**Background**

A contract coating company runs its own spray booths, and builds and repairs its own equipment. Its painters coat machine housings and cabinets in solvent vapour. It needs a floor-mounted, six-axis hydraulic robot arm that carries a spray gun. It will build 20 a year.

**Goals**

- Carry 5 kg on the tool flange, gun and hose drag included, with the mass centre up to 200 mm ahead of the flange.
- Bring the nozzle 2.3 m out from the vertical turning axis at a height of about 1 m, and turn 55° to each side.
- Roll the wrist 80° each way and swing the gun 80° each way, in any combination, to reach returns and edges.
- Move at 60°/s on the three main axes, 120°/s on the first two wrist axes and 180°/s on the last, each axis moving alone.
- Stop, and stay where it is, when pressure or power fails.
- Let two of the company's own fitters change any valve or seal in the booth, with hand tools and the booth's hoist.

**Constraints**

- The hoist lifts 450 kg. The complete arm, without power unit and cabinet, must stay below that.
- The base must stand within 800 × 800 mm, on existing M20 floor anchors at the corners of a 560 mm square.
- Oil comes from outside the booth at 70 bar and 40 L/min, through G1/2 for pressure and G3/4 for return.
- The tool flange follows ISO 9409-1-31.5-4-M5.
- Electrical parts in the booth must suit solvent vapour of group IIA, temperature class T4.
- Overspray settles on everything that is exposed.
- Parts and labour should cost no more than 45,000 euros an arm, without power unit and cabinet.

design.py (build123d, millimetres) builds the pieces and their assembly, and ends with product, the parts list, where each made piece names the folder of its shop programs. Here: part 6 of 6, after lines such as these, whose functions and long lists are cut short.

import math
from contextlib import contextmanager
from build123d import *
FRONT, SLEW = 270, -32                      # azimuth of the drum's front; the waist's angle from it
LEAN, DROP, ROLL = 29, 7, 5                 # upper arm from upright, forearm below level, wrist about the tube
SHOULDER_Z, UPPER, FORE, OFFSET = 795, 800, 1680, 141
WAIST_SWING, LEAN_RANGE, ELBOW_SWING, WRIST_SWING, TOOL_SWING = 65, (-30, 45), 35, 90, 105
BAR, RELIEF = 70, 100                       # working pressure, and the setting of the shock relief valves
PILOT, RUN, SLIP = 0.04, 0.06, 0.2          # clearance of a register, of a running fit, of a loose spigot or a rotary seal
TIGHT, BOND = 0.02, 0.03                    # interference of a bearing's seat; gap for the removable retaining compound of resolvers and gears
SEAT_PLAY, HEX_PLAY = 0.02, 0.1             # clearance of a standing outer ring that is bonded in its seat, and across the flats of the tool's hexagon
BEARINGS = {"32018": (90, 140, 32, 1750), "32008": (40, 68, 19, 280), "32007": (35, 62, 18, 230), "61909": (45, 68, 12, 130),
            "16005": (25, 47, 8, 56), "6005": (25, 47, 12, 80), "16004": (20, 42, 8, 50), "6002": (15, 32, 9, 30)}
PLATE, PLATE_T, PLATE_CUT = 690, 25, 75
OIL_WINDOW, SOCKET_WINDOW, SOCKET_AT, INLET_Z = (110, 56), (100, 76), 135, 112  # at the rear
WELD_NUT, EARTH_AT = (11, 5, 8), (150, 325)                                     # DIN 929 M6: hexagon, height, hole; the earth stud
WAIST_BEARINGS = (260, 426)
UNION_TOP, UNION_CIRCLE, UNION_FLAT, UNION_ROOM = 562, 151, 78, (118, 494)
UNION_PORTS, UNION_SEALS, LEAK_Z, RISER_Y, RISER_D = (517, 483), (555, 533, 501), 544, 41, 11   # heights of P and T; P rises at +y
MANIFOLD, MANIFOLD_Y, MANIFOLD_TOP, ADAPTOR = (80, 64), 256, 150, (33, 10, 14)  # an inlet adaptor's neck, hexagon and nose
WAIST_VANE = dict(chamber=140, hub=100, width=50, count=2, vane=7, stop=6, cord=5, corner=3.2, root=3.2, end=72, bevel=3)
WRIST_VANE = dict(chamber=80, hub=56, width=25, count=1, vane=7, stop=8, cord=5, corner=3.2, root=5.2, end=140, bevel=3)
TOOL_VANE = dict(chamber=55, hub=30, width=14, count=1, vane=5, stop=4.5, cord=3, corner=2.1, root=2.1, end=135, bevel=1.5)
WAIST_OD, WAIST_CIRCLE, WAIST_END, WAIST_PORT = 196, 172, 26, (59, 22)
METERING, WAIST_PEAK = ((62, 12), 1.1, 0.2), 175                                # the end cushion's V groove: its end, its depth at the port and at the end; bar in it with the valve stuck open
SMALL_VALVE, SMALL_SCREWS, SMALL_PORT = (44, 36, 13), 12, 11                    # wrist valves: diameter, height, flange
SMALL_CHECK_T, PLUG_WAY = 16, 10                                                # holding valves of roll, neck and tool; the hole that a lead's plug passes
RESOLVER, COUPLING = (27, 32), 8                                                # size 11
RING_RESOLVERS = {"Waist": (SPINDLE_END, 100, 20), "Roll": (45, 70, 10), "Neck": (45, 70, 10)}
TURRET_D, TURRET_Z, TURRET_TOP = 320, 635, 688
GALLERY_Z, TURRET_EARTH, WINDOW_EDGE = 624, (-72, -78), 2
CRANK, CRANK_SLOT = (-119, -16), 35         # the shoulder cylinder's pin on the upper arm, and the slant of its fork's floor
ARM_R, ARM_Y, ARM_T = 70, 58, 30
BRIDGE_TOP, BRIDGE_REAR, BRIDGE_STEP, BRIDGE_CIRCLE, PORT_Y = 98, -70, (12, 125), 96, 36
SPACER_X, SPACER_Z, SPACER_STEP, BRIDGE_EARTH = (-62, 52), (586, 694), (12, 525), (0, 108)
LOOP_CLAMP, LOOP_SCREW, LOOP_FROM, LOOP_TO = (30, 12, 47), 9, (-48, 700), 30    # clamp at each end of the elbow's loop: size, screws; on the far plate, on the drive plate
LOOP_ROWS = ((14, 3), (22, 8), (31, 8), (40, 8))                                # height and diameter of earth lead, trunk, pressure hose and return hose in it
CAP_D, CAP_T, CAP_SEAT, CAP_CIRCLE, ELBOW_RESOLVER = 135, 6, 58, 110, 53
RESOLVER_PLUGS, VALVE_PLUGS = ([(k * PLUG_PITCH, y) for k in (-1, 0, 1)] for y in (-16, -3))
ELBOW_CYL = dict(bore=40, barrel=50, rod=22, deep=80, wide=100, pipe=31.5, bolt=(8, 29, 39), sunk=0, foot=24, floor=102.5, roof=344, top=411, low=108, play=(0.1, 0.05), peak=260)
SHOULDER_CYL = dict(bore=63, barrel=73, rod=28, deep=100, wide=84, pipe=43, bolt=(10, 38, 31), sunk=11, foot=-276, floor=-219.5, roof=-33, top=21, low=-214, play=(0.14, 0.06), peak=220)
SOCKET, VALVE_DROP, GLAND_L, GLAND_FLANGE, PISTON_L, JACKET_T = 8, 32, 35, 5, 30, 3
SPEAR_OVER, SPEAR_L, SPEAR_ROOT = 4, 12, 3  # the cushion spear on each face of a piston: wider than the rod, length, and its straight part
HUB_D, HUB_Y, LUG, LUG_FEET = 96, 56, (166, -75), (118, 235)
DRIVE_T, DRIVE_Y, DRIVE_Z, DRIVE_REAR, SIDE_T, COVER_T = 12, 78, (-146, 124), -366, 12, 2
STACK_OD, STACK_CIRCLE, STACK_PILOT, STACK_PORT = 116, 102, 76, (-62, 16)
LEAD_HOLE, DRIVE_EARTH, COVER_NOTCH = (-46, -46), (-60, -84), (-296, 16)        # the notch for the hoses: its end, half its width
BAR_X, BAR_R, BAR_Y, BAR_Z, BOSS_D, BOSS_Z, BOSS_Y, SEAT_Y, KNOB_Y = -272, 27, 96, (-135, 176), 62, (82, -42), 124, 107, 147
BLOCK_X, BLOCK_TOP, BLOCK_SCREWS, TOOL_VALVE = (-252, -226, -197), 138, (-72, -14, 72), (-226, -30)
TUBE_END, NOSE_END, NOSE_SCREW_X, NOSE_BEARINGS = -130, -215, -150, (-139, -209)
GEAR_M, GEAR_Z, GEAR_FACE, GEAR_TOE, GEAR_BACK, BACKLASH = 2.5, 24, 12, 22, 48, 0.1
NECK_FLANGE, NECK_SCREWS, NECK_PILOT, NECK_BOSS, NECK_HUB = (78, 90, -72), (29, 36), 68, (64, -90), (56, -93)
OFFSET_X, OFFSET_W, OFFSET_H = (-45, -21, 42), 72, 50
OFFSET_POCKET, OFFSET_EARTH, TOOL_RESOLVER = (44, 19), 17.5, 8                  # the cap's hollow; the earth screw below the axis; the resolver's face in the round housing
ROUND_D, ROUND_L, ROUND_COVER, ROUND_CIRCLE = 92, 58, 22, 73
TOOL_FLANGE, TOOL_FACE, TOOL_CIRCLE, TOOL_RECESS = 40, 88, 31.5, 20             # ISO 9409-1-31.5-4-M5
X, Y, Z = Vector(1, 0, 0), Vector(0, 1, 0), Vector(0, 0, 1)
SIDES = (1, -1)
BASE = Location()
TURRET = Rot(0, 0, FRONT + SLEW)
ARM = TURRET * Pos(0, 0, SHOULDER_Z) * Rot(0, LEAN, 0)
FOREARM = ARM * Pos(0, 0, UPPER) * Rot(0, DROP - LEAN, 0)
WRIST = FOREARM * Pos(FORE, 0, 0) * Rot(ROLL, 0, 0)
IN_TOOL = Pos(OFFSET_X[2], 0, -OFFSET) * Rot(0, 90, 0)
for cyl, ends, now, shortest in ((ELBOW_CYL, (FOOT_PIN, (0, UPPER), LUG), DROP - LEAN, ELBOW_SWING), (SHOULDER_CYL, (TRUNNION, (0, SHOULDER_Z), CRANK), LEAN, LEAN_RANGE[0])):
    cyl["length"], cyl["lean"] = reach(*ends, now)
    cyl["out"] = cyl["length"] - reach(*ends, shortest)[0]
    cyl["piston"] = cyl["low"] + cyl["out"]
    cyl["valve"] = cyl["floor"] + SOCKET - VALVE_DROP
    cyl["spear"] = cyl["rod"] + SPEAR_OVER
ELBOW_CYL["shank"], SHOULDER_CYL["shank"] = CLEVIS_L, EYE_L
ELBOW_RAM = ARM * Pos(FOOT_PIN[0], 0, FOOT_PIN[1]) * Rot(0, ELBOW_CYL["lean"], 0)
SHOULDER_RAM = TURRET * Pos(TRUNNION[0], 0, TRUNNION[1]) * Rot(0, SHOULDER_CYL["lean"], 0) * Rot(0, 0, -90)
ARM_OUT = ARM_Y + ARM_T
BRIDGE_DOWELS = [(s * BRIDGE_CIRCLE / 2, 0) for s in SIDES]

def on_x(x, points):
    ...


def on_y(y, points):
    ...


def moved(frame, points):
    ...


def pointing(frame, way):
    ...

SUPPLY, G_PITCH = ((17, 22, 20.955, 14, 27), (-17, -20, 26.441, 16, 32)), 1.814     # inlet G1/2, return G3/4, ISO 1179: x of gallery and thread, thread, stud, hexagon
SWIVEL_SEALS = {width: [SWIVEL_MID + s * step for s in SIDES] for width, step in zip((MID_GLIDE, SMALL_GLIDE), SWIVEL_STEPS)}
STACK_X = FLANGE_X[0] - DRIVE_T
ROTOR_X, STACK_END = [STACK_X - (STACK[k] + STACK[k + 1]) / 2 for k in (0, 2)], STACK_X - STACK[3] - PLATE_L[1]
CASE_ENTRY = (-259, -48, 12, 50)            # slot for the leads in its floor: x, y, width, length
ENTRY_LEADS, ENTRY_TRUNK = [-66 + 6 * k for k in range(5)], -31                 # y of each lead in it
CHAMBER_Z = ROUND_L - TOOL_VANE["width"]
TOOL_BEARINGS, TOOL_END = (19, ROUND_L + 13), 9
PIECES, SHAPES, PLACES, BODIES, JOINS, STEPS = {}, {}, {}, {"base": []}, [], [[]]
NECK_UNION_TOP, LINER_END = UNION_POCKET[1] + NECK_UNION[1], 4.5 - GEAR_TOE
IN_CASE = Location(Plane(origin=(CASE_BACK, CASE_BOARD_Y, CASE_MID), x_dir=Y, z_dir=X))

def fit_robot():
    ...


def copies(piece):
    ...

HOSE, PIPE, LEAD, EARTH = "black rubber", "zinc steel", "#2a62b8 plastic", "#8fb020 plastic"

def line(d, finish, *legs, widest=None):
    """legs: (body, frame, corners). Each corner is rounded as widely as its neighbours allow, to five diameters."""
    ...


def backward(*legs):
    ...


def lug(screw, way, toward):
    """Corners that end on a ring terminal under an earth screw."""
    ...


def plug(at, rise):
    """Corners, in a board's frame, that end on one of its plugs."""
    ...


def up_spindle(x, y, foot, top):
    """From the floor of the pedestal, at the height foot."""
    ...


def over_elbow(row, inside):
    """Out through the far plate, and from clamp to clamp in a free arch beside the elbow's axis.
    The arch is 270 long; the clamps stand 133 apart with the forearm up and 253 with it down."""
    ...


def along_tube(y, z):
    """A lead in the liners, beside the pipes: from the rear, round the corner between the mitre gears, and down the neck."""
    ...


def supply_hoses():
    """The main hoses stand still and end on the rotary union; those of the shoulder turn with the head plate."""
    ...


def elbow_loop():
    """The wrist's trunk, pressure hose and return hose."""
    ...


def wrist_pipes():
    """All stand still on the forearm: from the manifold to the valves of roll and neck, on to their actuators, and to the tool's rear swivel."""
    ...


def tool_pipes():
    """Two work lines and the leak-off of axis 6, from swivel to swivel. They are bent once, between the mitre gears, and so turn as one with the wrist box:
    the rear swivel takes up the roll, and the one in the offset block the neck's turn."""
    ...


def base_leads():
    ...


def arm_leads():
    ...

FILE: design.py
def wrist_leads():
    x, case, roof, (roll, neck), (u, v) = CASE_ENTRY[0], FOREARM * IN_CASE, DRIVE_Z[1] - 5, BOSS_Z, TOOL_VALVE
    ring, valve_top, behind, y = RING_RESOLVERS["Roll"][1] / 2 / math.sqrt(2), DRIVE_Z[1] + SMALL_CHECK_T + SMALL_VALVE[1], DRIVE_REAR + 9, ENTRY_LEADS

    def into(k, level, at, rise):
        return ("forearm", FOREARM, [(-290, y[k], roof), (x, y[k], roof - 1.5), (x, y[k], level)]), ("forearm", case, plug(at, rise))

    return [
        line(3, LEAD, ("forearm", FOREARM, [(-190.5, -ring, -ring), (-190.5, *LEAD_HOLE), (-224, *LEAD_HOLE), (-220, -62, -15), (-220, -62, 60), (x, -73, 62), (x, -73, 108), (x, y[0], 120), (x, y[0], 140)]),
             ("forearm", case, plug(RESOLVER_PLUGS[2], 21))),
        line(3, LEAD, ("neck", WRIST, [(OFFSET_X[2] + TOOL_RESOLVER - RESOLVER[1], -5, -OFFSET + 4), (13.5, -6, -OFFSET + 10), (13.5, -6, NECK_UNION_TOP + 5)]), *backward(*along_tube(-4.4, 2.5)),
             ("forearm", FOREARM, [(DRIVE_REAR - 11, -46, 10), (behind + 2, -46, 10), (behind + 2, -68, 60), (behind, y[1], roof)]), *into(1, 147, RESOLVER_PLUGS[1], 35), widest=11),
        line(3, LEAD, ("forearm", FOREARM, [(STACK_END, -21, 21), (STACK_END - 13, -21, 21), (STACK_END - 13, -36, 36), (behind + 2, -36, 36), (behind + 2, y[2], 85), (behind + 8, y[2], roof)]),
             *into(2, 153, RESOLVER_PLUGS[0], 48), widest=11),
        line(3, LEAD, ("forearm", FOREARM, [(BAR_X, SEAT_Y, neck), (BAR_X, 51, neck), (-254, 57, -24), (-254, 73, 5), (-254, 73, 35), (-252, 44, 66), (-250, 44, roof), (-303, 44, roof), (-312, y[3], roof)]),
             *into(3, 159, VALVE_PLUGS[2], 18), widest=11),
        line(3, LEAD, ("forearm", FOREARM, [(BAR_X, SEAT_Y, roll), (BAR_X, 46, roll), (-278, 36, roof), (-298, 26, roof), (-303, y[4], roof)]), *into(4, 165, VALVE_PLUGS[1], 32), widest=11),
        line(3, LEAD, ("forearm", FOREARM, [(u, v, valve_top), (u, v, valve_top + 16)]), ("forearm", case, plug(VALVE_PLUGS[0], 42)))]


def earth_leads():
    """From the stud to turret, upper arm, forearm and neck in turn; earthing rings pass it on to the wrist box and the tool flange."""
    turret, (bridge,), (drive,), (high, d) = (*TURRET_EARTH, TURRET_TOP), on_x(BRIDGE_REAR, [BRIDGE_EARTH]), on_x(STACK_X, [DRIVE_EARTH]), LOOP_ROWS[0]
    (x, y), z = EARTH_AT, PLATE_T + 9
    return [
        line(d, EARTH, ("base", BASE, [(x - 3, y, z), (x - 30, y + 12, z), (48, y + 15, 126), (48, 190, 126), (28, 120, 100), (22, 50, 97)]), *up_spindle(-4, -14, 97, 640),
             ("turret", TURRET, [(-12, -40, 672), (-20, -46, 704), (-44, -70, 700), *lug(turret, Z, X)])),
        line(d, EARTH, ("turret", TURRET, lug(turret, Z, -X)[::-1]), ("turret", TURRET, [(-122, -62, 696), (-150, -54, 700), (-148, -50, 780)]), ("upper arm", ARM, [(-116, -46, 82), (-96, -8, 82), *lug(bridge, -X, -Z)]), widest=50),
        line(d, EARTH, ("upper arm", ARM, [*lug(bridge, -X, Z)[::-1], (-84, 46, 170), (-76, 52, 300), (-64, 52, 375)]), *over_elbow(0, 40),
             ("forearm", FOREARM, [(-226, -DRIVE_Y - high, LOOP_TO), (-228, -70, LOOP_TO - 4), (-228, -70, -40), *lug(drive, -X, Z)])),
        line(d, EARTH, ("forearm", FOREARM, [*lug(drive, -X, -Z)[::-1], (-240, -60, -112), (DRIVE_REAR + 11, -30, -100), (DRIVE_REAR + 11, -13, -46), (DRIVE_REAR - 11, -13, -46)]), *along_tube(0, -5),
             ("neck", WRIST, [(-14.7, 0, NECK_UNION_TOP + 3), (-14.7, 0, -OFFSET + 9), *lug((OFFSET_X[1], 0, -OFFSET - OFFSET_EARTH), -X, Z)]), widest=11)]


def cables():
    return supply_hoses() + elbow_loop() + wrist_pipes() + tool_pipes() + base_leads() + arm_leads() + wrist_leads() + earth_leads()


if __name__ == "__main__":
    fit_robot()
    assembly = Compound(children=[
        *copies("Base plate"),  # Base plate
        *copies("Foot ring"),  # Foot ring
        *copies("Weld nut M6"),  # Weld nut M6
        *copies("Earth stud"),  # Earth stud
        *copies("Pedestal"),  # Pedestal
        *copies("Cap screw M12x40"),  # Cap screw M12x40
        *copies("Base manifold"),  # Base manifold
        *copies("Hose fitting M18"),  # Hose fitting M18
        *copies("Hose fitting M12"),  # Hose fitting M12
        *copies("Pipe fitting M8"),  # Pipe fitting M8
        *copies("O-ring 8x1.5"),  # O-ring 8x1.5
        *copies("Holding valve"),  # Holding valve
        *copies("Waist servo valve"),  # Waist servo valve
        *copies("Cap screw M5x80"),  # Cap screw M5x80
        *copies("Cap screw M6x25"),  # Cap screw M6x25
        *copies("Socket bracket"),  # Socket bracket
        *copies("Signal socket"),  # Signal socket
        *copies("Socket nut"),  # Socket nut
        *copies("Cap screw M6x16, thread lock"),  # Cap screw M6x16, thread lock
        *copies("Bearing housing"),  # Bearing housing
        *copies("Bearing 32018 outer ring"),  # Bearing 32018 outer ring
        *copies("Bearing 32018 inner ring"),  # Bearing 32018 inner ring
        *copies("Rotary union"),  # Rotary union
        *copies("O-ring 135.8x2.5"),  # O-ring 135.8x2.5
        *copies("Rotary seal 110x4.2"),  # Rotary seal 110x4.2
        *copies("Cap screw M6x110"),  # Cap screw M6x110
        *copies("Spindle"),  # Spindle
        *copies("Waist locknut"),  # Waist locknut
        *copies("Waist top plate"),  # Waist top plate
        *copies("O-ring 135.9x2.5"),  # O-ring 135.9x2.5
        *copies("Rotary seal 70x4.2"),  # Rotary seal 70x4.2
        *copies("Waist vane rotor"),  # Waist vane rotor
        *copies("Vane seal 5x50"),  # Vane seal 5x50
        *copies("Waist stator"),  # Waist stator
        *copies("O-ring 146x2.5"),  # O-ring 146x2.5
        *copies("Waist port plate"),  # Waist port plate
        *copies("Rotary seal 60x4.2"),  # Rotary seal 60x4.2
        *copies("Port plug M8"),  # Port plug M8
        *copies("Dowel 10x100"),  # Dowel 10x100
        *copies("Cap screw M12x120"),  # Cap screw M12x120
        *copies("Waist resolver stator"),  # Waist resolver stator
        *copies("Waist resolver rotor"),  # Waist resolver rotor
        *copies("Diamond pin 10x30"),  # Diamond pin 10x30
        *copies("O-ring 12x1.5"),  # O-ring 12x1.5
        *copies("Shoulder cap"),  # Shoulder cap
        *copies("Shoulder feed pipe"),  # Shoulder feed pipe
        *copies("O-ring 7.6x1.5"),  # O-ring 7.6x1.5
        *copies("Shoulder barrel"),  # Shoulder barrel
        *copies("O-ring 69.7x2"),  # O-ring 69.7x2
        *copies("Shoulder rod"),  # Shoulder rod
        *copies("O-ring 14.8x2"),  # O-ring 14.8x2
        *copies("Shoulder piston"),  # Shoulder piston
        *copies("Cap screw M10x35, thread lock"),  # Cap screw M10x35, thread lock
        *copies("Piston seal 63x4.2"),  # Piston seal 63x4.2
        *copies("Shoulder head"),  # Shoulder head
        *copies("Shoulder tie bolt"),  # Shoulder tie bolt
        *copies("Shoulder gland"),  # Shoulder gland
        *copies("O-ring 38.8x2"),  # O-ring 38.8x2
        *copies("Rod seal 28x3.2"),  # Rod seal 28x3.2
        *copies("Wiper 28"),  # Wiper 28
        *copies("Painted countersunk screw M4x12, thread lock"),  # Painted countersunk screw M4x12, thread lock
        *copies("Valve plate"),  # Valve plate
        *copies("Servo valve"),  # Servo valve
        *copies("Cap screw M5x100"),  # Cap screw M5x100
        *copies("Rod eye"),  # Rod eye
        *copies("Spherical bearing outer ring"),  # Spherical bearing outer ring
        *copies("Spherical bearing inner ring"),  # Spherical bearing inner ring
        *copies("Trunnion bush"),  # Trunnion bush
        *copies("Cheek"),  # Cheek
        *copies("Trunnion pin"),  # Trunnion pin
        *copies("Set screw M6x10, thread lock"),  # Set screw M6x10, thread lock
        *copies("Pin keeper"),  # Pin keeper
        *copies("Button screw M5x12, thread lock"),  # Button screw M5x12, thread lock
        *copies("Head plate"),  # Head plate
        *copies("Cap screw M12x35"),  # Cap screw M12x35
        *copies("Port plug M16"),  # Port plug M16
        *copies("Drum"),  # Drum
        *copies("Drum lid"),  # Drum lid
        *copies("Collar"),  # Collar
        *copies("Painted button screw M6x12, thread lock"),  # Painted button screw M6x12, thread lock
        *copies("Inlet adaptor 1 2"),  # Inlet adaptor 1 2
        *copies("Inlet adaptor 3 4"),  # Inlet adaptor 3 4
        *copies("Service door"),  # Service door
        *copies("Turret plate"),  # Turret plate
        *copies("Dowel 10x30"),  # Dowel 10x30
        *copies("Ear"),  # Ear
        *copies("O-ring 63x2.5"),  # O-ring 63x2.5
        *copies("Cap screw M16x60"),  # Cap screw M16x60
        *copies("Earth screw"),  # Earth screw
        *copies("Cable clip"),  # Cable clip
        *copies("Button screw M5x10, thread lock"),  # Button screw M5x10, thread lock
        *copies("Shoulder stop buffer"),  # Shoulder stop buffer
        *copies("Painted cap screw M12x60"),  # Painted cap screw M12x60
        *copies("Bridge"),  # Bridge
        *copies("Resolver case"),  # Resolver case
        *copies("Resolver shaft"),  # Resolver shaft
        *copies("Rotary seal 26.8x3.2"),  # Rotary seal 26.8x3.2
        *copies("Elbow cap"),  # Elbow cap
        *copies("Elbow feed pipe"),  # Elbow feed pipe
        *copies("Elbow barrel"),  # Elbow barrel
        *copies("O-ring 46.7x2"),  # O-ring 46.7x2
        *copies("Elbow rod"),  # Elbow rod
        *copies("Elbow piston"),  # Elbow piston
        *copies("Piston seal 40x4.2"),  # Piston seal 40x4.2
        *copies("Jacket"),  # Jacket
        *copies("Painted button screw M10x16, thread lock"),  # Painted button screw M10x16, thread lock
        *copies("Elbow head"),  # Elbow head
        *copies("Elbow tie bolt"),  # Elbow tie bolt
        *copies("Elbow gland"),  # Elbow gland
        *copies("O-ring 32.8x2"),  # O-ring 32.8x2
        *copies("Rod seal 22x3.2"),  # Rod seal 22x3.2
        *copies("Wiper 22"),  # Wiper 22
        *copies("Elbow servo valve"),  # Elbow servo valve
        *copies("Clevis"),  # Clevis
        *copies("Cylinder pin"),  # Cylinder pin
        *copies("Circlip 20"),  # Circlip 20
        *copies("Near plate"),  # Near plate
        *copies("Dowel 8x40"),  # Dowel 8x40
        *copies("Diamond pin 8x40"),  # Diamond pin 8x40
        *copies("Painted cap screw M10x40"),  # Painted cap screw M10x40
        *copies("Spacer"),  # Spacer
        *copies("Tie screw"),  # Tie screw
        *copies("Bearing 32008 outer ring"),  # Bearing 32008 outer ring
        *copies("Bearing 32008 inner ring"),  # Bearing 32008 inner ring
        *copies("Seal ring 32008"),  # Seal ring 32008
        *copies("Far plate"),  # Far plate
        *copies("Pressure pin"),  # Pressure pin
        *copies("Port plug M12"),  # Port plug M12
        *copies("Pin shim"),  # Pin shim
        *copies("Painted cap screw M6x16, thread lock"),  # Painted cap screw M6x16, thread lock
        *copies("Return pin"),  # Return pin
        *copies("Swivel"),  # Swivel
        *copies("Rotary seal 31.8x3.2"),  # Rotary seal 31.8x3.2
        *copies("Rotary seal 31.8x2.2"),  # Rotary seal 31.8x2.2
        *copies("Cap screw M8x110"),  # Cap screw M8x110
        *copies("Gauge block"),  # Gauge block
        *copies("Cap screw M8x80"),  # Cap screw M8x80
        *copies("Pin cover"),  # Pin cover
        *copies("Loop clamp"),  # Loop clamp
        *copies("Cap screw M5x60, thread lock"),  # Cap screw M5x60, thread lock
        *copies("Junction box"),  # Junction box
        *copies("Grommet 20"),  # Grommet 20
        *copies("Grommet 14"),  # Grommet 14
        *copies("Board spacer"),  # Board spacer
        *copies("Terminal board"),  # Terminal board
        *copies("Cap screw M3x12, thread lock"),  # Cap screw M3x12, thread lock
        *copies("Junction gasket"),  # Junction gasket
        *copies("Junction lid"),  # Junction lid
        *copies("Painted button screw M4x12"),  # Painted button screw M4x12
        *copies("Root"),  # Root
        *copies("Root flange"),  # Root flange
        *copies("Tube"),  # Tube
        *copies("Painted countersunk screw M5x12, thread lock"),  # Painted countersunk screw M5x12, thread lock
        *copies("Drive plate"),  # Drive plate
        *copies("Painted cap screw M8x30"),  # Painted cap screw M8x30
        *copies("Mid sleeve"),  # Mid sleeve
        *copies("Nose sleeve"),  # Nose sleeve
        *copies("Mid bush"),  # Mid bush
        *copies("Painted countersunk screw M4x16"),  # Painted countersunk screw M4x16
        *copies("Bearing 32007 outer ring"),  # Bearing 32007 outer ring
        *copies("Bearing 32007 inner ring"),  # Bearing 32007 inner ring
        *copies("Seal ring 32007"),  # Seal ring 32007
        *copies("Pivot cap"),  # Pivot cap
        *copies("Core plug"),  # Core plug
        *copies("Cap shim"),  # Cap shim
        *copies("Painted countersunk screw M5x16, thread lock"),  # Painted countersunk screw M5x16, thread lock
        *copies("Roll spindle"),  # Roll spindle
        *copies("Roll tube"),  # Roll tube
        *copies("Roll tail"),  # Roll tail
        *copies("Nose"),  # Nose
        *copies("Bearing 61909 outer ring"),  # Bearing 61909 outer ring
        *copies("Bearing 61909 inner ring"),  # Bearing 61909 inner ring
        *copies("Roll locknut"),  # Roll locknut
        *copies("Gear shaft"),  # Gear shaft
        *copies("Neck tube"),  # Neck tube
        *copies("Neck tail"),  # Neck tail
        *copies("Shaft liner"),  # Shaft liner
        *copies("Front plate"),  # Front plate
        *copies("Rotary seal 45x3.2"),  # Rotary seal 45x3.2
        *copies("Rotor face seal"),  # Rotor face seal
        *copies("Banjo fitting M5"),  # Banjo fitting M5
        *copies("Roll vane rotor"),  # Roll vane rotor
        *copies("Wrist vane seal"),  # Wrist vane seal
        *copies("Wrist stator"),  # Wrist stator
        *copies("O-ring 85x2.5"),  # O-ring 85x2.5
        *copies("Vane seal 5x25"),  # Vane seal 5x25
        *copies("Middle plate"),  # Middle plate
        *copies("Twin banjo fitting M5"),  # Twin banjo fitting M5
        *copies("Neck vane rotor"),  # Neck vane rotor
        *copies("Rear plate"),  # Rear plate
        *copies("Dowel 6x130"),  # Dowel 6x130
        *copies("Roll resolver stator"),  # Roll resolver stator
        *copies("Roll resolver rotor"),  # Roll resolver rotor
        *copies("Neck resolver stator"),  # Neck resolver stator
        *copies("Neck resolver rotor"),  # Neck resolver rotor
        *copies("Cap screw M6x150"),  # Cap screw M6x150
        *copies("Union spacer"),  # Union spacer
        *copies("Union plate"),  # Union plate
        *copies("Rear union housing"),  # Rear union housing
        *copies("Rear union rotor"),  # Rear union rotor
        *copies("Button screw M4x10, thread lock"),  # Button screw M4x10, thread lock
        *copies("Cap screw M5x45, thread lock"),  # Cap screw M5x45, thread lock
        *copies("Wrist manifold"),  # Wrist manifold
        *copies("Wrist oil filter"),  # Wrist oil filter
        *copies("O-ring 5x1.5"),  # O-ring 5x1.5
        *copies("Tool holding valve"),  # Tool holding valve
        *copies("Wrist servo valve"),  # Wrist servo valve
        *copies("Cap screw M4x35"),  # Cap screw M4x35
        *copies("Cap screw M4x20"),  # Cap screw M4x20
        *copies("Cap screw M6x80"),  # Cap screw M6x80
        *copies("Side plate"),  # Side plate
        *copies("Valve bar"),  # Valve bar
        *copies("Cap screw M6x35, thread lock"),  # Cap screw M6x35, thread lock
        *copies("Wrist holding valve"),  # Wrist holding valve
        *copies("Cap screw M4x25"),  # Cap screw M4x25
        *copies("Banjo fitting M8"),  # Banjo fitting M8
        *copies("Valve cap"),  # Valve cap
        *copies("Painted cap screw M3x20"),  # Painted cap screw M3x20
        *copies("Painted cap screw M5x16"),  # Painted cap screw M5x16
        *copies("Valve case"),  # Valve case
        *copies("Lead seal"),  # Lead seal
        *copies("Case gasket"),  # Case gasket
        *copies("Case lid"),  # Case lid
        *copies("Cap screw M4x12, thread lock"),  # Cap screw M4x12, thread lock
        *copies("Drive cover"),  # Drive cover
        *copies("Cover dome"),  # Cover dome
        *copies("Painted button screw M4x10, thread lock"),  # Painted button screw M4x10, thread lock
        *copies("Dowel 5x16"),  # Dowel 5x16
        *copies("Wrist box"),  # Wrist box
        *copies("Bearing 6005 outer ring"),  # Bearing 6005 outer ring
        *copies("Bearing 6005 inner ring"),  # Bearing 6005 inner ring
        *copies("Cap screw M6x60"),  # Cap screw M6x60
        *copies("Bearing 16005 outer ring"),  # Bearing 16005 outer ring
        *copies("Bearing 16005 inner ring"),  # Bearing 16005 inner ring
        *copies("Shim 25x31"),  # Shim 25x31
        *copies("Key 6x4x22"),  # Key 6x4x22
        *copies("Mitre gear"),  # Mitre gear
        *copies("Circlip 25"),  # Circlip 25
        *copies("Slot bung"),  # Slot bung
        *copies("Painted button screw M5x8, thread lock"),  # Painted button screw M5x8, thread lock
        *copies("Neck housing"),  # Neck housing
        *copies("Earthing ring 25"),  # Earthing ring 25
        *copies("Neck"),  # Neck
        *copies("Neck liner"),  # Neck liner
        *copies("Wrist cover"),  # Wrist cover
        *copies("Offset block"),  # Offset block
        *copies("O-ring 3.5x1.5"),  # O-ring 3.5x1.5
        *copies("Neck union housing"),  # Neck union housing
        *copies("Neck union rotor"),  # Neck union rotor
        *copies("Painted button screw M3x16, thread lock"),  # Painted button screw M3x16, thread lock
        *copies("Diamond pin 4x12"),  # Diamond pin 4x12
        *copies("Painted cap screw M5x55"),  # Painted cap screw M5x55
        *copies("Round housing"),  # Round housing
        *copies("Rotary seal 15x2.2"),  # Rotary seal 15x2.2
        *copies("O-ring 59x2.5"),  # O-ring 59x2.5
        *copies("Dowel 4x16"),  # Dowel 4x16
        *copies("Diamond pin 4x16"),  # Diamond pin 4x16
        *copies("Tool face seal"),  # Tool face seal
        *copies("Vane seal 3x14"),  # Vane seal 3x14
        *copies("Tool vane seal"),  # Tool vane seal
        *copies("Round cover"),  # Round cover
        *copies("Rotary seal 20x2.2"),  # Rotary seal 20x2.2
        *copies("Bearing 16004 outer ring"),  # Bearing 16004 outer ring
        *copies("Bearing 16004 inner ring"),  # Bearing 16004 inner ring
        *copies("Tool flange"),  # Tool flange
        *copies("Tool vane rotor"),  # Tool vane rotor
        *copies("Cap screw M5x25"),  # Cap screw M5x25
        *copies("Painted set screw M4x5, thread lock"),  # Painted set screw M4x5, thread lock
        *copies("Bearing 6002 outer ring"),  # Bearing 6002 outer ring
        *copies("Bearing 6002 inner ring"),  # Bearing 6002 inner ring
        *copies("Circlip 15"),  # Circlip 15
        *copies("Earthing ring 15"),  # Earthing ring 15
        *copies("Offset cap"),  # Offset cap
        *copies("Painted cap screw M5x90"),  # Painted cap screw M5x90
        *copies("Dowel 5x12"),  # Dowel 5x12
        *copies("Gun bracket"),  # Gun bracket
        *copies("Cap screw M5x35"),  # Cap screw M5x35
        *copies("Spray gun"),  # Spray gun
        *copies("Gun holder"),  # Gun holder
        *copies("Cap screw M6x50"),  # Cap screw M6x50
    ])

    def xyz(v):
        return [round(c, 4) for c in v]

    def hinge(name, on, moves, frame, axis, at=(0, 0, 0), **more):
        return {"name": name, "type": "hinge", "on": on, "moves": moves, "at": xyz(moved(frame, [at])[0]), "axis": [round(c, 7) for c in pointing(frame, axis)], **more}

    def stroke(name, c, ram):
        return {**hinge(f"{name} stroke", f"{name} barrel", f"{name} rod", ram, Z, (0, 0, c["top"] - 20)), "type": "slide", "range": [c["floor"] - c["piston"], c["roof"] - PISTON_L - c["piston"]]}

    def vane_torque(v):
        """N m at the working pressure."""
        return BAR / 10 * v["count"] * v["width"] * (v["chamber"] ** 2 - v["hub"] ** 2) / 8000

    def ram_force(c, rod=0):
        """N at the working pressure."""
        return BAR / 10 * math.pi / 4 * (c["bore"] ** 2 - rod ** 2)

    def ram_speed(crank):
        """mm a second for 60 degrees a second at the hinge."""
        return round(math.radians(60) * math.hypot(*crank))

    def drive(joint, fixed, moving, torque, speed, **more):
        return {"joint": joint, "by": [fixed, moving], "rated": round(0.8 * torque), "peak": round(0.95 * torque), "speed": speed, **more}

    def close(*features, datums=None):
        """Sizes that are held closer than the process would: (point, fit) on a round face, (point, plus or minus) on a flat one."""
        return {"general": "ISO 2768-mK", **({"datums": datums} if datums else {}), "features": [{"at": list(at), "size" if isinstance(band, str) else "place": band} for at, band in features]}

    def on_land(d, y, z, side=1):
        """A point on the round tip of a vane (side 1) or an abutment (-1), beside its cord."""
        return side * math.sqrt(d ** 2 / 4 - y ** 2), y, z

    def rotor_sizes(v):
        hub, tip, middle, face = v["hub"] - 2 * RUN, v["chamber"] - 2 * RUN, v["width"] / 2, v["hub"] / 2 - 2
        return close(((0, hub / 2, middle), "h8"), (on_land(tip, v["vane"] - 1, middle), "h8"), ((0, face, v["width"] - RUN / 2), 0.01), datums=[[0, face, RUN / 2]])

    def chamber_sizes(v, floor=0):
        middle = floor + v["width"] / 2
        return ((0, v["chamber"] / 2, middle), "H8"), (on_land(v["hub"], v["stop"] - 1, middle, -1), "H8")

    def stator_sizes(v, r):
        return close(*chamber_sizes(v), ((0, r, v["width"]), 0.01), datums=[[0, r, 0]])

    def spear_bore(c, z):
        return (0, c["spear"] / 2, z), "H6"

    def spear_sizes(c):
        return close(*[((0, (c["spear"] - c["play"][1]) / 2, z), "js6") for z in (-SPEAR_ROOT / 2, PISTON_L + SPEAR_ROOT / 2)])

    def plate_sizes(s):
        cup, y = BEARINGS["32008"][1] - TIGHT, s * (ARM_OUT - 10)
        seats = [{"at": [d / 2, y, z], "size": "H7", "position": 0.08} for d, z in ((cup, 0), (CAP_SEAT, UPPER))]
        return {"general": "ISO 2768-mK", "datums": [[0, s * ARM_Y, UPPER / 2], [BRIDGE_DOWELS[0][0] + 4, y, 0]], "features": seats}

    def flow(bore, *mouths):
        """mouths: (frame, point) just inside the fitting at each end."""
        start, end = (xyz(moved(frame, [point])[0]) for frame, point in mouths)
        return {"of": "oil", "bar": BAR, "in": start, "out": end, "bore": bore}

    product = {
        "name": "Hydraulic six-axis spray-painting robot arm",
        "yearly": 20,
        "pieces": PIECES,
        "bodies": BODIES,
        "joins": JOINS,
        "joints": [
            hinge("waist", "base", "turret", BASE, Z, (0, 0, sum(WAIST_BEARINGS) / 2), range=[-WAIST_SWING - SLEW, WAIST_SWING - SLEW]),
            hinge("shoulder", "turret", "upper arm", ARM, Y, range=[a - LEAN for a in LEAN_RANGE], holds_by=["Shoulder piston-1", "Shoulder barrel-1"]),
            hinge("elbow", "upper arm", "forearm", FOREARM, Y, range=[LEAN - DROP - ELBOW_SWING, LEAN - DROP + ELBOW_SWING], holds_by=["Elbow piston-1", "Elbow barrel-1"]),
            hinge("roll", "forearm", "wrist", WRIST, X, (sum(NOSE_BEARINGS) / 2, 0, 0), range=[-WRIST_SWING - ROLL, WRIST_SWING - ROLL]),
            hinge("neck", "wrist", "neck", WRIST, Z, (0, 0, NECK_FLANGE[2]), range=[-WRIST_SWING, WRIST_SWING]),
            hinge("tool", "neck", "tool", WRIST * IN_TOOL, Z, (0, 0, CHAMBER_Z), range=[-TOOL_SWING, TOOL_SWING]),
            hinge("neck shaft", "wrist", "neck shaft", WRIST, X, (-GEAR_BACK, 0, 0)),
            hinge("shoulder trunnion", "turret", "shoulder barrel", SHOULDER_RAM, X),
            stroke("shoulder", SHOULDER_CYL, SHOULDER_RAM),
            hinge("elbow foot", "upper arm", "elbow barrel", ELBOW_RAM, Y),
            stroke("elbow", ELBOW_CYL, ELBOW_RAM)],
        "loops": [{"between": [rod, link], "at": xyz(moved(frame, on_y(0, [pin]))[0]), "axis": [round(c, 7) for c in pointing(frame, Y)]}
                  for rod, link, frame, pin in (("shoulder rod", "upper arm", ARM, CRANK), ("elbow rod", "forearm", FOREARM, LUG))],
        "couples": [{"follows": "neck shaft", "drive": "neck", "ratio": -1, "between": ["Mitre gear-1", "Mitre gear-2"]}],

        # Rated and peak are 0.8 and 0.95 of what the full pressure gives at standstill; each speed is that of its axis alone.
        # The neck actuator turns through roll and neck together, and the controller keeps their sum within 135 degrees each way:
        "drives": [
            drive("waist", "Waist stator-1", "Waist vane rotor-1", vane_torque(WAIST_VANE), 60, brake=True),
            drive("shoulder stroke", "Shoulder barrel-1", "Shoulder piston-1", ram_force(SHOULDER_CYL, SHOULDER_CYL["rod"]), ram_speed(CRANK), brake=True),
            drive("elbow stroke", "Elbow barrel-1", "Elbow piston-1", ram_force(ELBOW_CYL), ram_speed(LUG), brake=True),
            drive("roll", "Wrist stator-1", "Roll vane rotor-1", vane_torque(WRIST_VANE), 120, brake=True),
            drive("neck", "Wrist stator-2", "Neck vane rotor-1", vane_torque(WRIST_VANE), 120, brake=True, **{"with": "roll"}),
            drive("tool", "Round housing-1", "Tool vane rotor-1", vane_torque(TOOL_VANE), 180, brake=True)],
        "tools": [{"on": "Tool flange-1", "at": xyz(moved(WRIST * IN_TOOL, [(0, 0, TOOL_FACE)])[0]), "payload_kg": 5}],
        # Supply, from a power unit and a cabinet that are left out:
        #   oil, 70 bar and 40 L/min with an accumulator for the peaks, at the inlet adaptors. The cabinet's stop circuit dumps it;
        #     the holding valves of all six axes then shut, and their relief valves brake the arm at 100 bar.
        #   earth, at the stud on the base plate; four leads and two earthing rings carry it from link to link, up to the gun.
        #   signals, each through its own fused, isolating barrier. A trunk and its board count as one intrinsically safe circuit (IIA, T4), which is fed by
        #     three valve drives, 15 mA at 24 V, behind 28 V and 1200 ohm (23 mA, 0.16 W each); a reference for three resolvers, 3 x 7 mA at 3.5 V and 5 kHz,
        #     behind 9 V and 100 ohm (90 mA, 0.2 W); and the service lamp, 2.4 mA at 24 V, behind 28 V and 2400 ohm (12 mA, 0.08 W).
        #     Together they give 28 V, 0.17 A and 0.8 W at most, under the 1.3 W that small parts may take. The valves' coils have their own potted clamp diodes.
        # All enter at the signal socket. Waist valve, waist resolver and shoulder valve are wired straight to it;
        # the arm trunk feeds the board in the junction box (shoulder resolver, elbow valve, elbow resolver),
        # the wrist trunk the board in the valve case (valves and resolvers of roll, neck and tool).
        "cables": cables(),
        "order": STEPS[0],
        "show": [
            {"move": {"waist": 5, "shoulder": -25, "elbow": 18, "neck": 25}, "seconds": 1.2},
            {"move": {"waist": 68, "neck": -40, "tool": 30}, "seconds": 1.5},
            {"move": {"shoulder": -12, "elbow": 32, "roll": 50, "tool": -80}, "seconds": 1},
            {"move": {"waist": 5, "neck": 45, "roll": -45}, "seconds": 1.5},
            {"move": {"waist": 0, "shoulder": 0, "elbow": 0, "roll": 0, "neck": 0, "tool": 0}, "seconds": 1.2}],
        "stands": False,
        "mounted": ["Base plate-1"],
        "tolerances": {
            "Waist vane rotor": rotor_sizes(WAIST_VANE),
            "Roll vane rotor": rotor_sizes(WRIST_VANE),
            "Neck vane rotor": rotor_sizes(WRIST_VANE),
            "Tool vane rotor": rotor_sizes(TOOL_VANE),
            "Waist stator": stator_sizes(WAIST_VANE, WAIST_OD / 2 - 3),
            "Wrist stator": stator_sizes(WRIST_VANE, STACK_OD / 2 - 2),
            "Round housing": close(*chamber_sizes(TOOL_VANE, CHAMBER_Z), ((0, TOOL_VANE["hub"] / 2 + 5, CHAMBER_Z), 0.02), datums=[[ROUND_D / 2 - 4, 0, ROUND_L]]),
            "Round cover": close(((0, (BEARINGS["16004"][1] + SEAT_PLAY) / 2, TOOL_BEARINGS[1] + BEARINGS["16004"][2] / 2), "JS7")),
            "Elbow barrel": close(((0, 0, ELBOW_CYL["floor"] + 50), "H8")),
            "Shoulder barrel": close(((0, 0, SHOULDER_CYL["floor"] + 50), "H8")),
            "Near plate": plate_sizes(1),
            "Far plate": plate_sizes(-1),
            **{f"{name} {piece}": sizes for name, c in (("Elbow", ELBOW_CYL), ("Shoulder", SHOULDER_CYL))
               for piece, sizes in (("piston", spear_sizes(c)), ("cap", close(spear_bore(c, c["floor"] - 5))), ("head", close(spear_bore(c, c["roof"] + 5))))},
            "together": [["Waist stator", name] for name in ("Waist top plate", "Waist port plate")] + [["Wrist stator", name] for name in ("Front plate", "Middle plate", "Rear plate")]},
        "spec": {
            "grams": 350000,
            "volts": 24,
            "flows": [
                flow(7, (BASE, (SUPPLY[0][1], MANIFOLD_Y + MANIFOLD[1] / 2, INLET_Z)), (BASE, (SUPPLY[0][0], MANIFOLD_Y - MANIFOLD[1] / 2, INLET_Z))),
                *[flow(5, (BASE, (0, -UNION_FLAT, z)), (ARM, (0, s * PORT_Y, BRIDGE_STEP[1]))) for s, z in zip(SIDES, UNION_PORTS)]],
            "mates": [["Base manifold-1", "G1/2"], ["Base manifold-1", "G3/4"], ["Tool flange-1", f"PCD {TOOL_CIRCLE}"]],
            # Waist stator and barrels are rated for the peaks in their end cushions.
            "loads": [{"in": "Waist stator-1", "bar": WAIST_PEAK}, {"in": "Shoulder barrel-1", "bar": SHOULDER_CYL["peak"]}, {"in": "Elbow barrel-1", "bar": ELBOW_CYL["peak"]}]
                     + [{"in": name, "bar": RELIEF} for name in ("Wrist stator-1", "Wrist stator-2", "Round housing-1")]
                     + [{"in": name, "bar": BAR} for name in ("Rotary union-1",)]},
    }
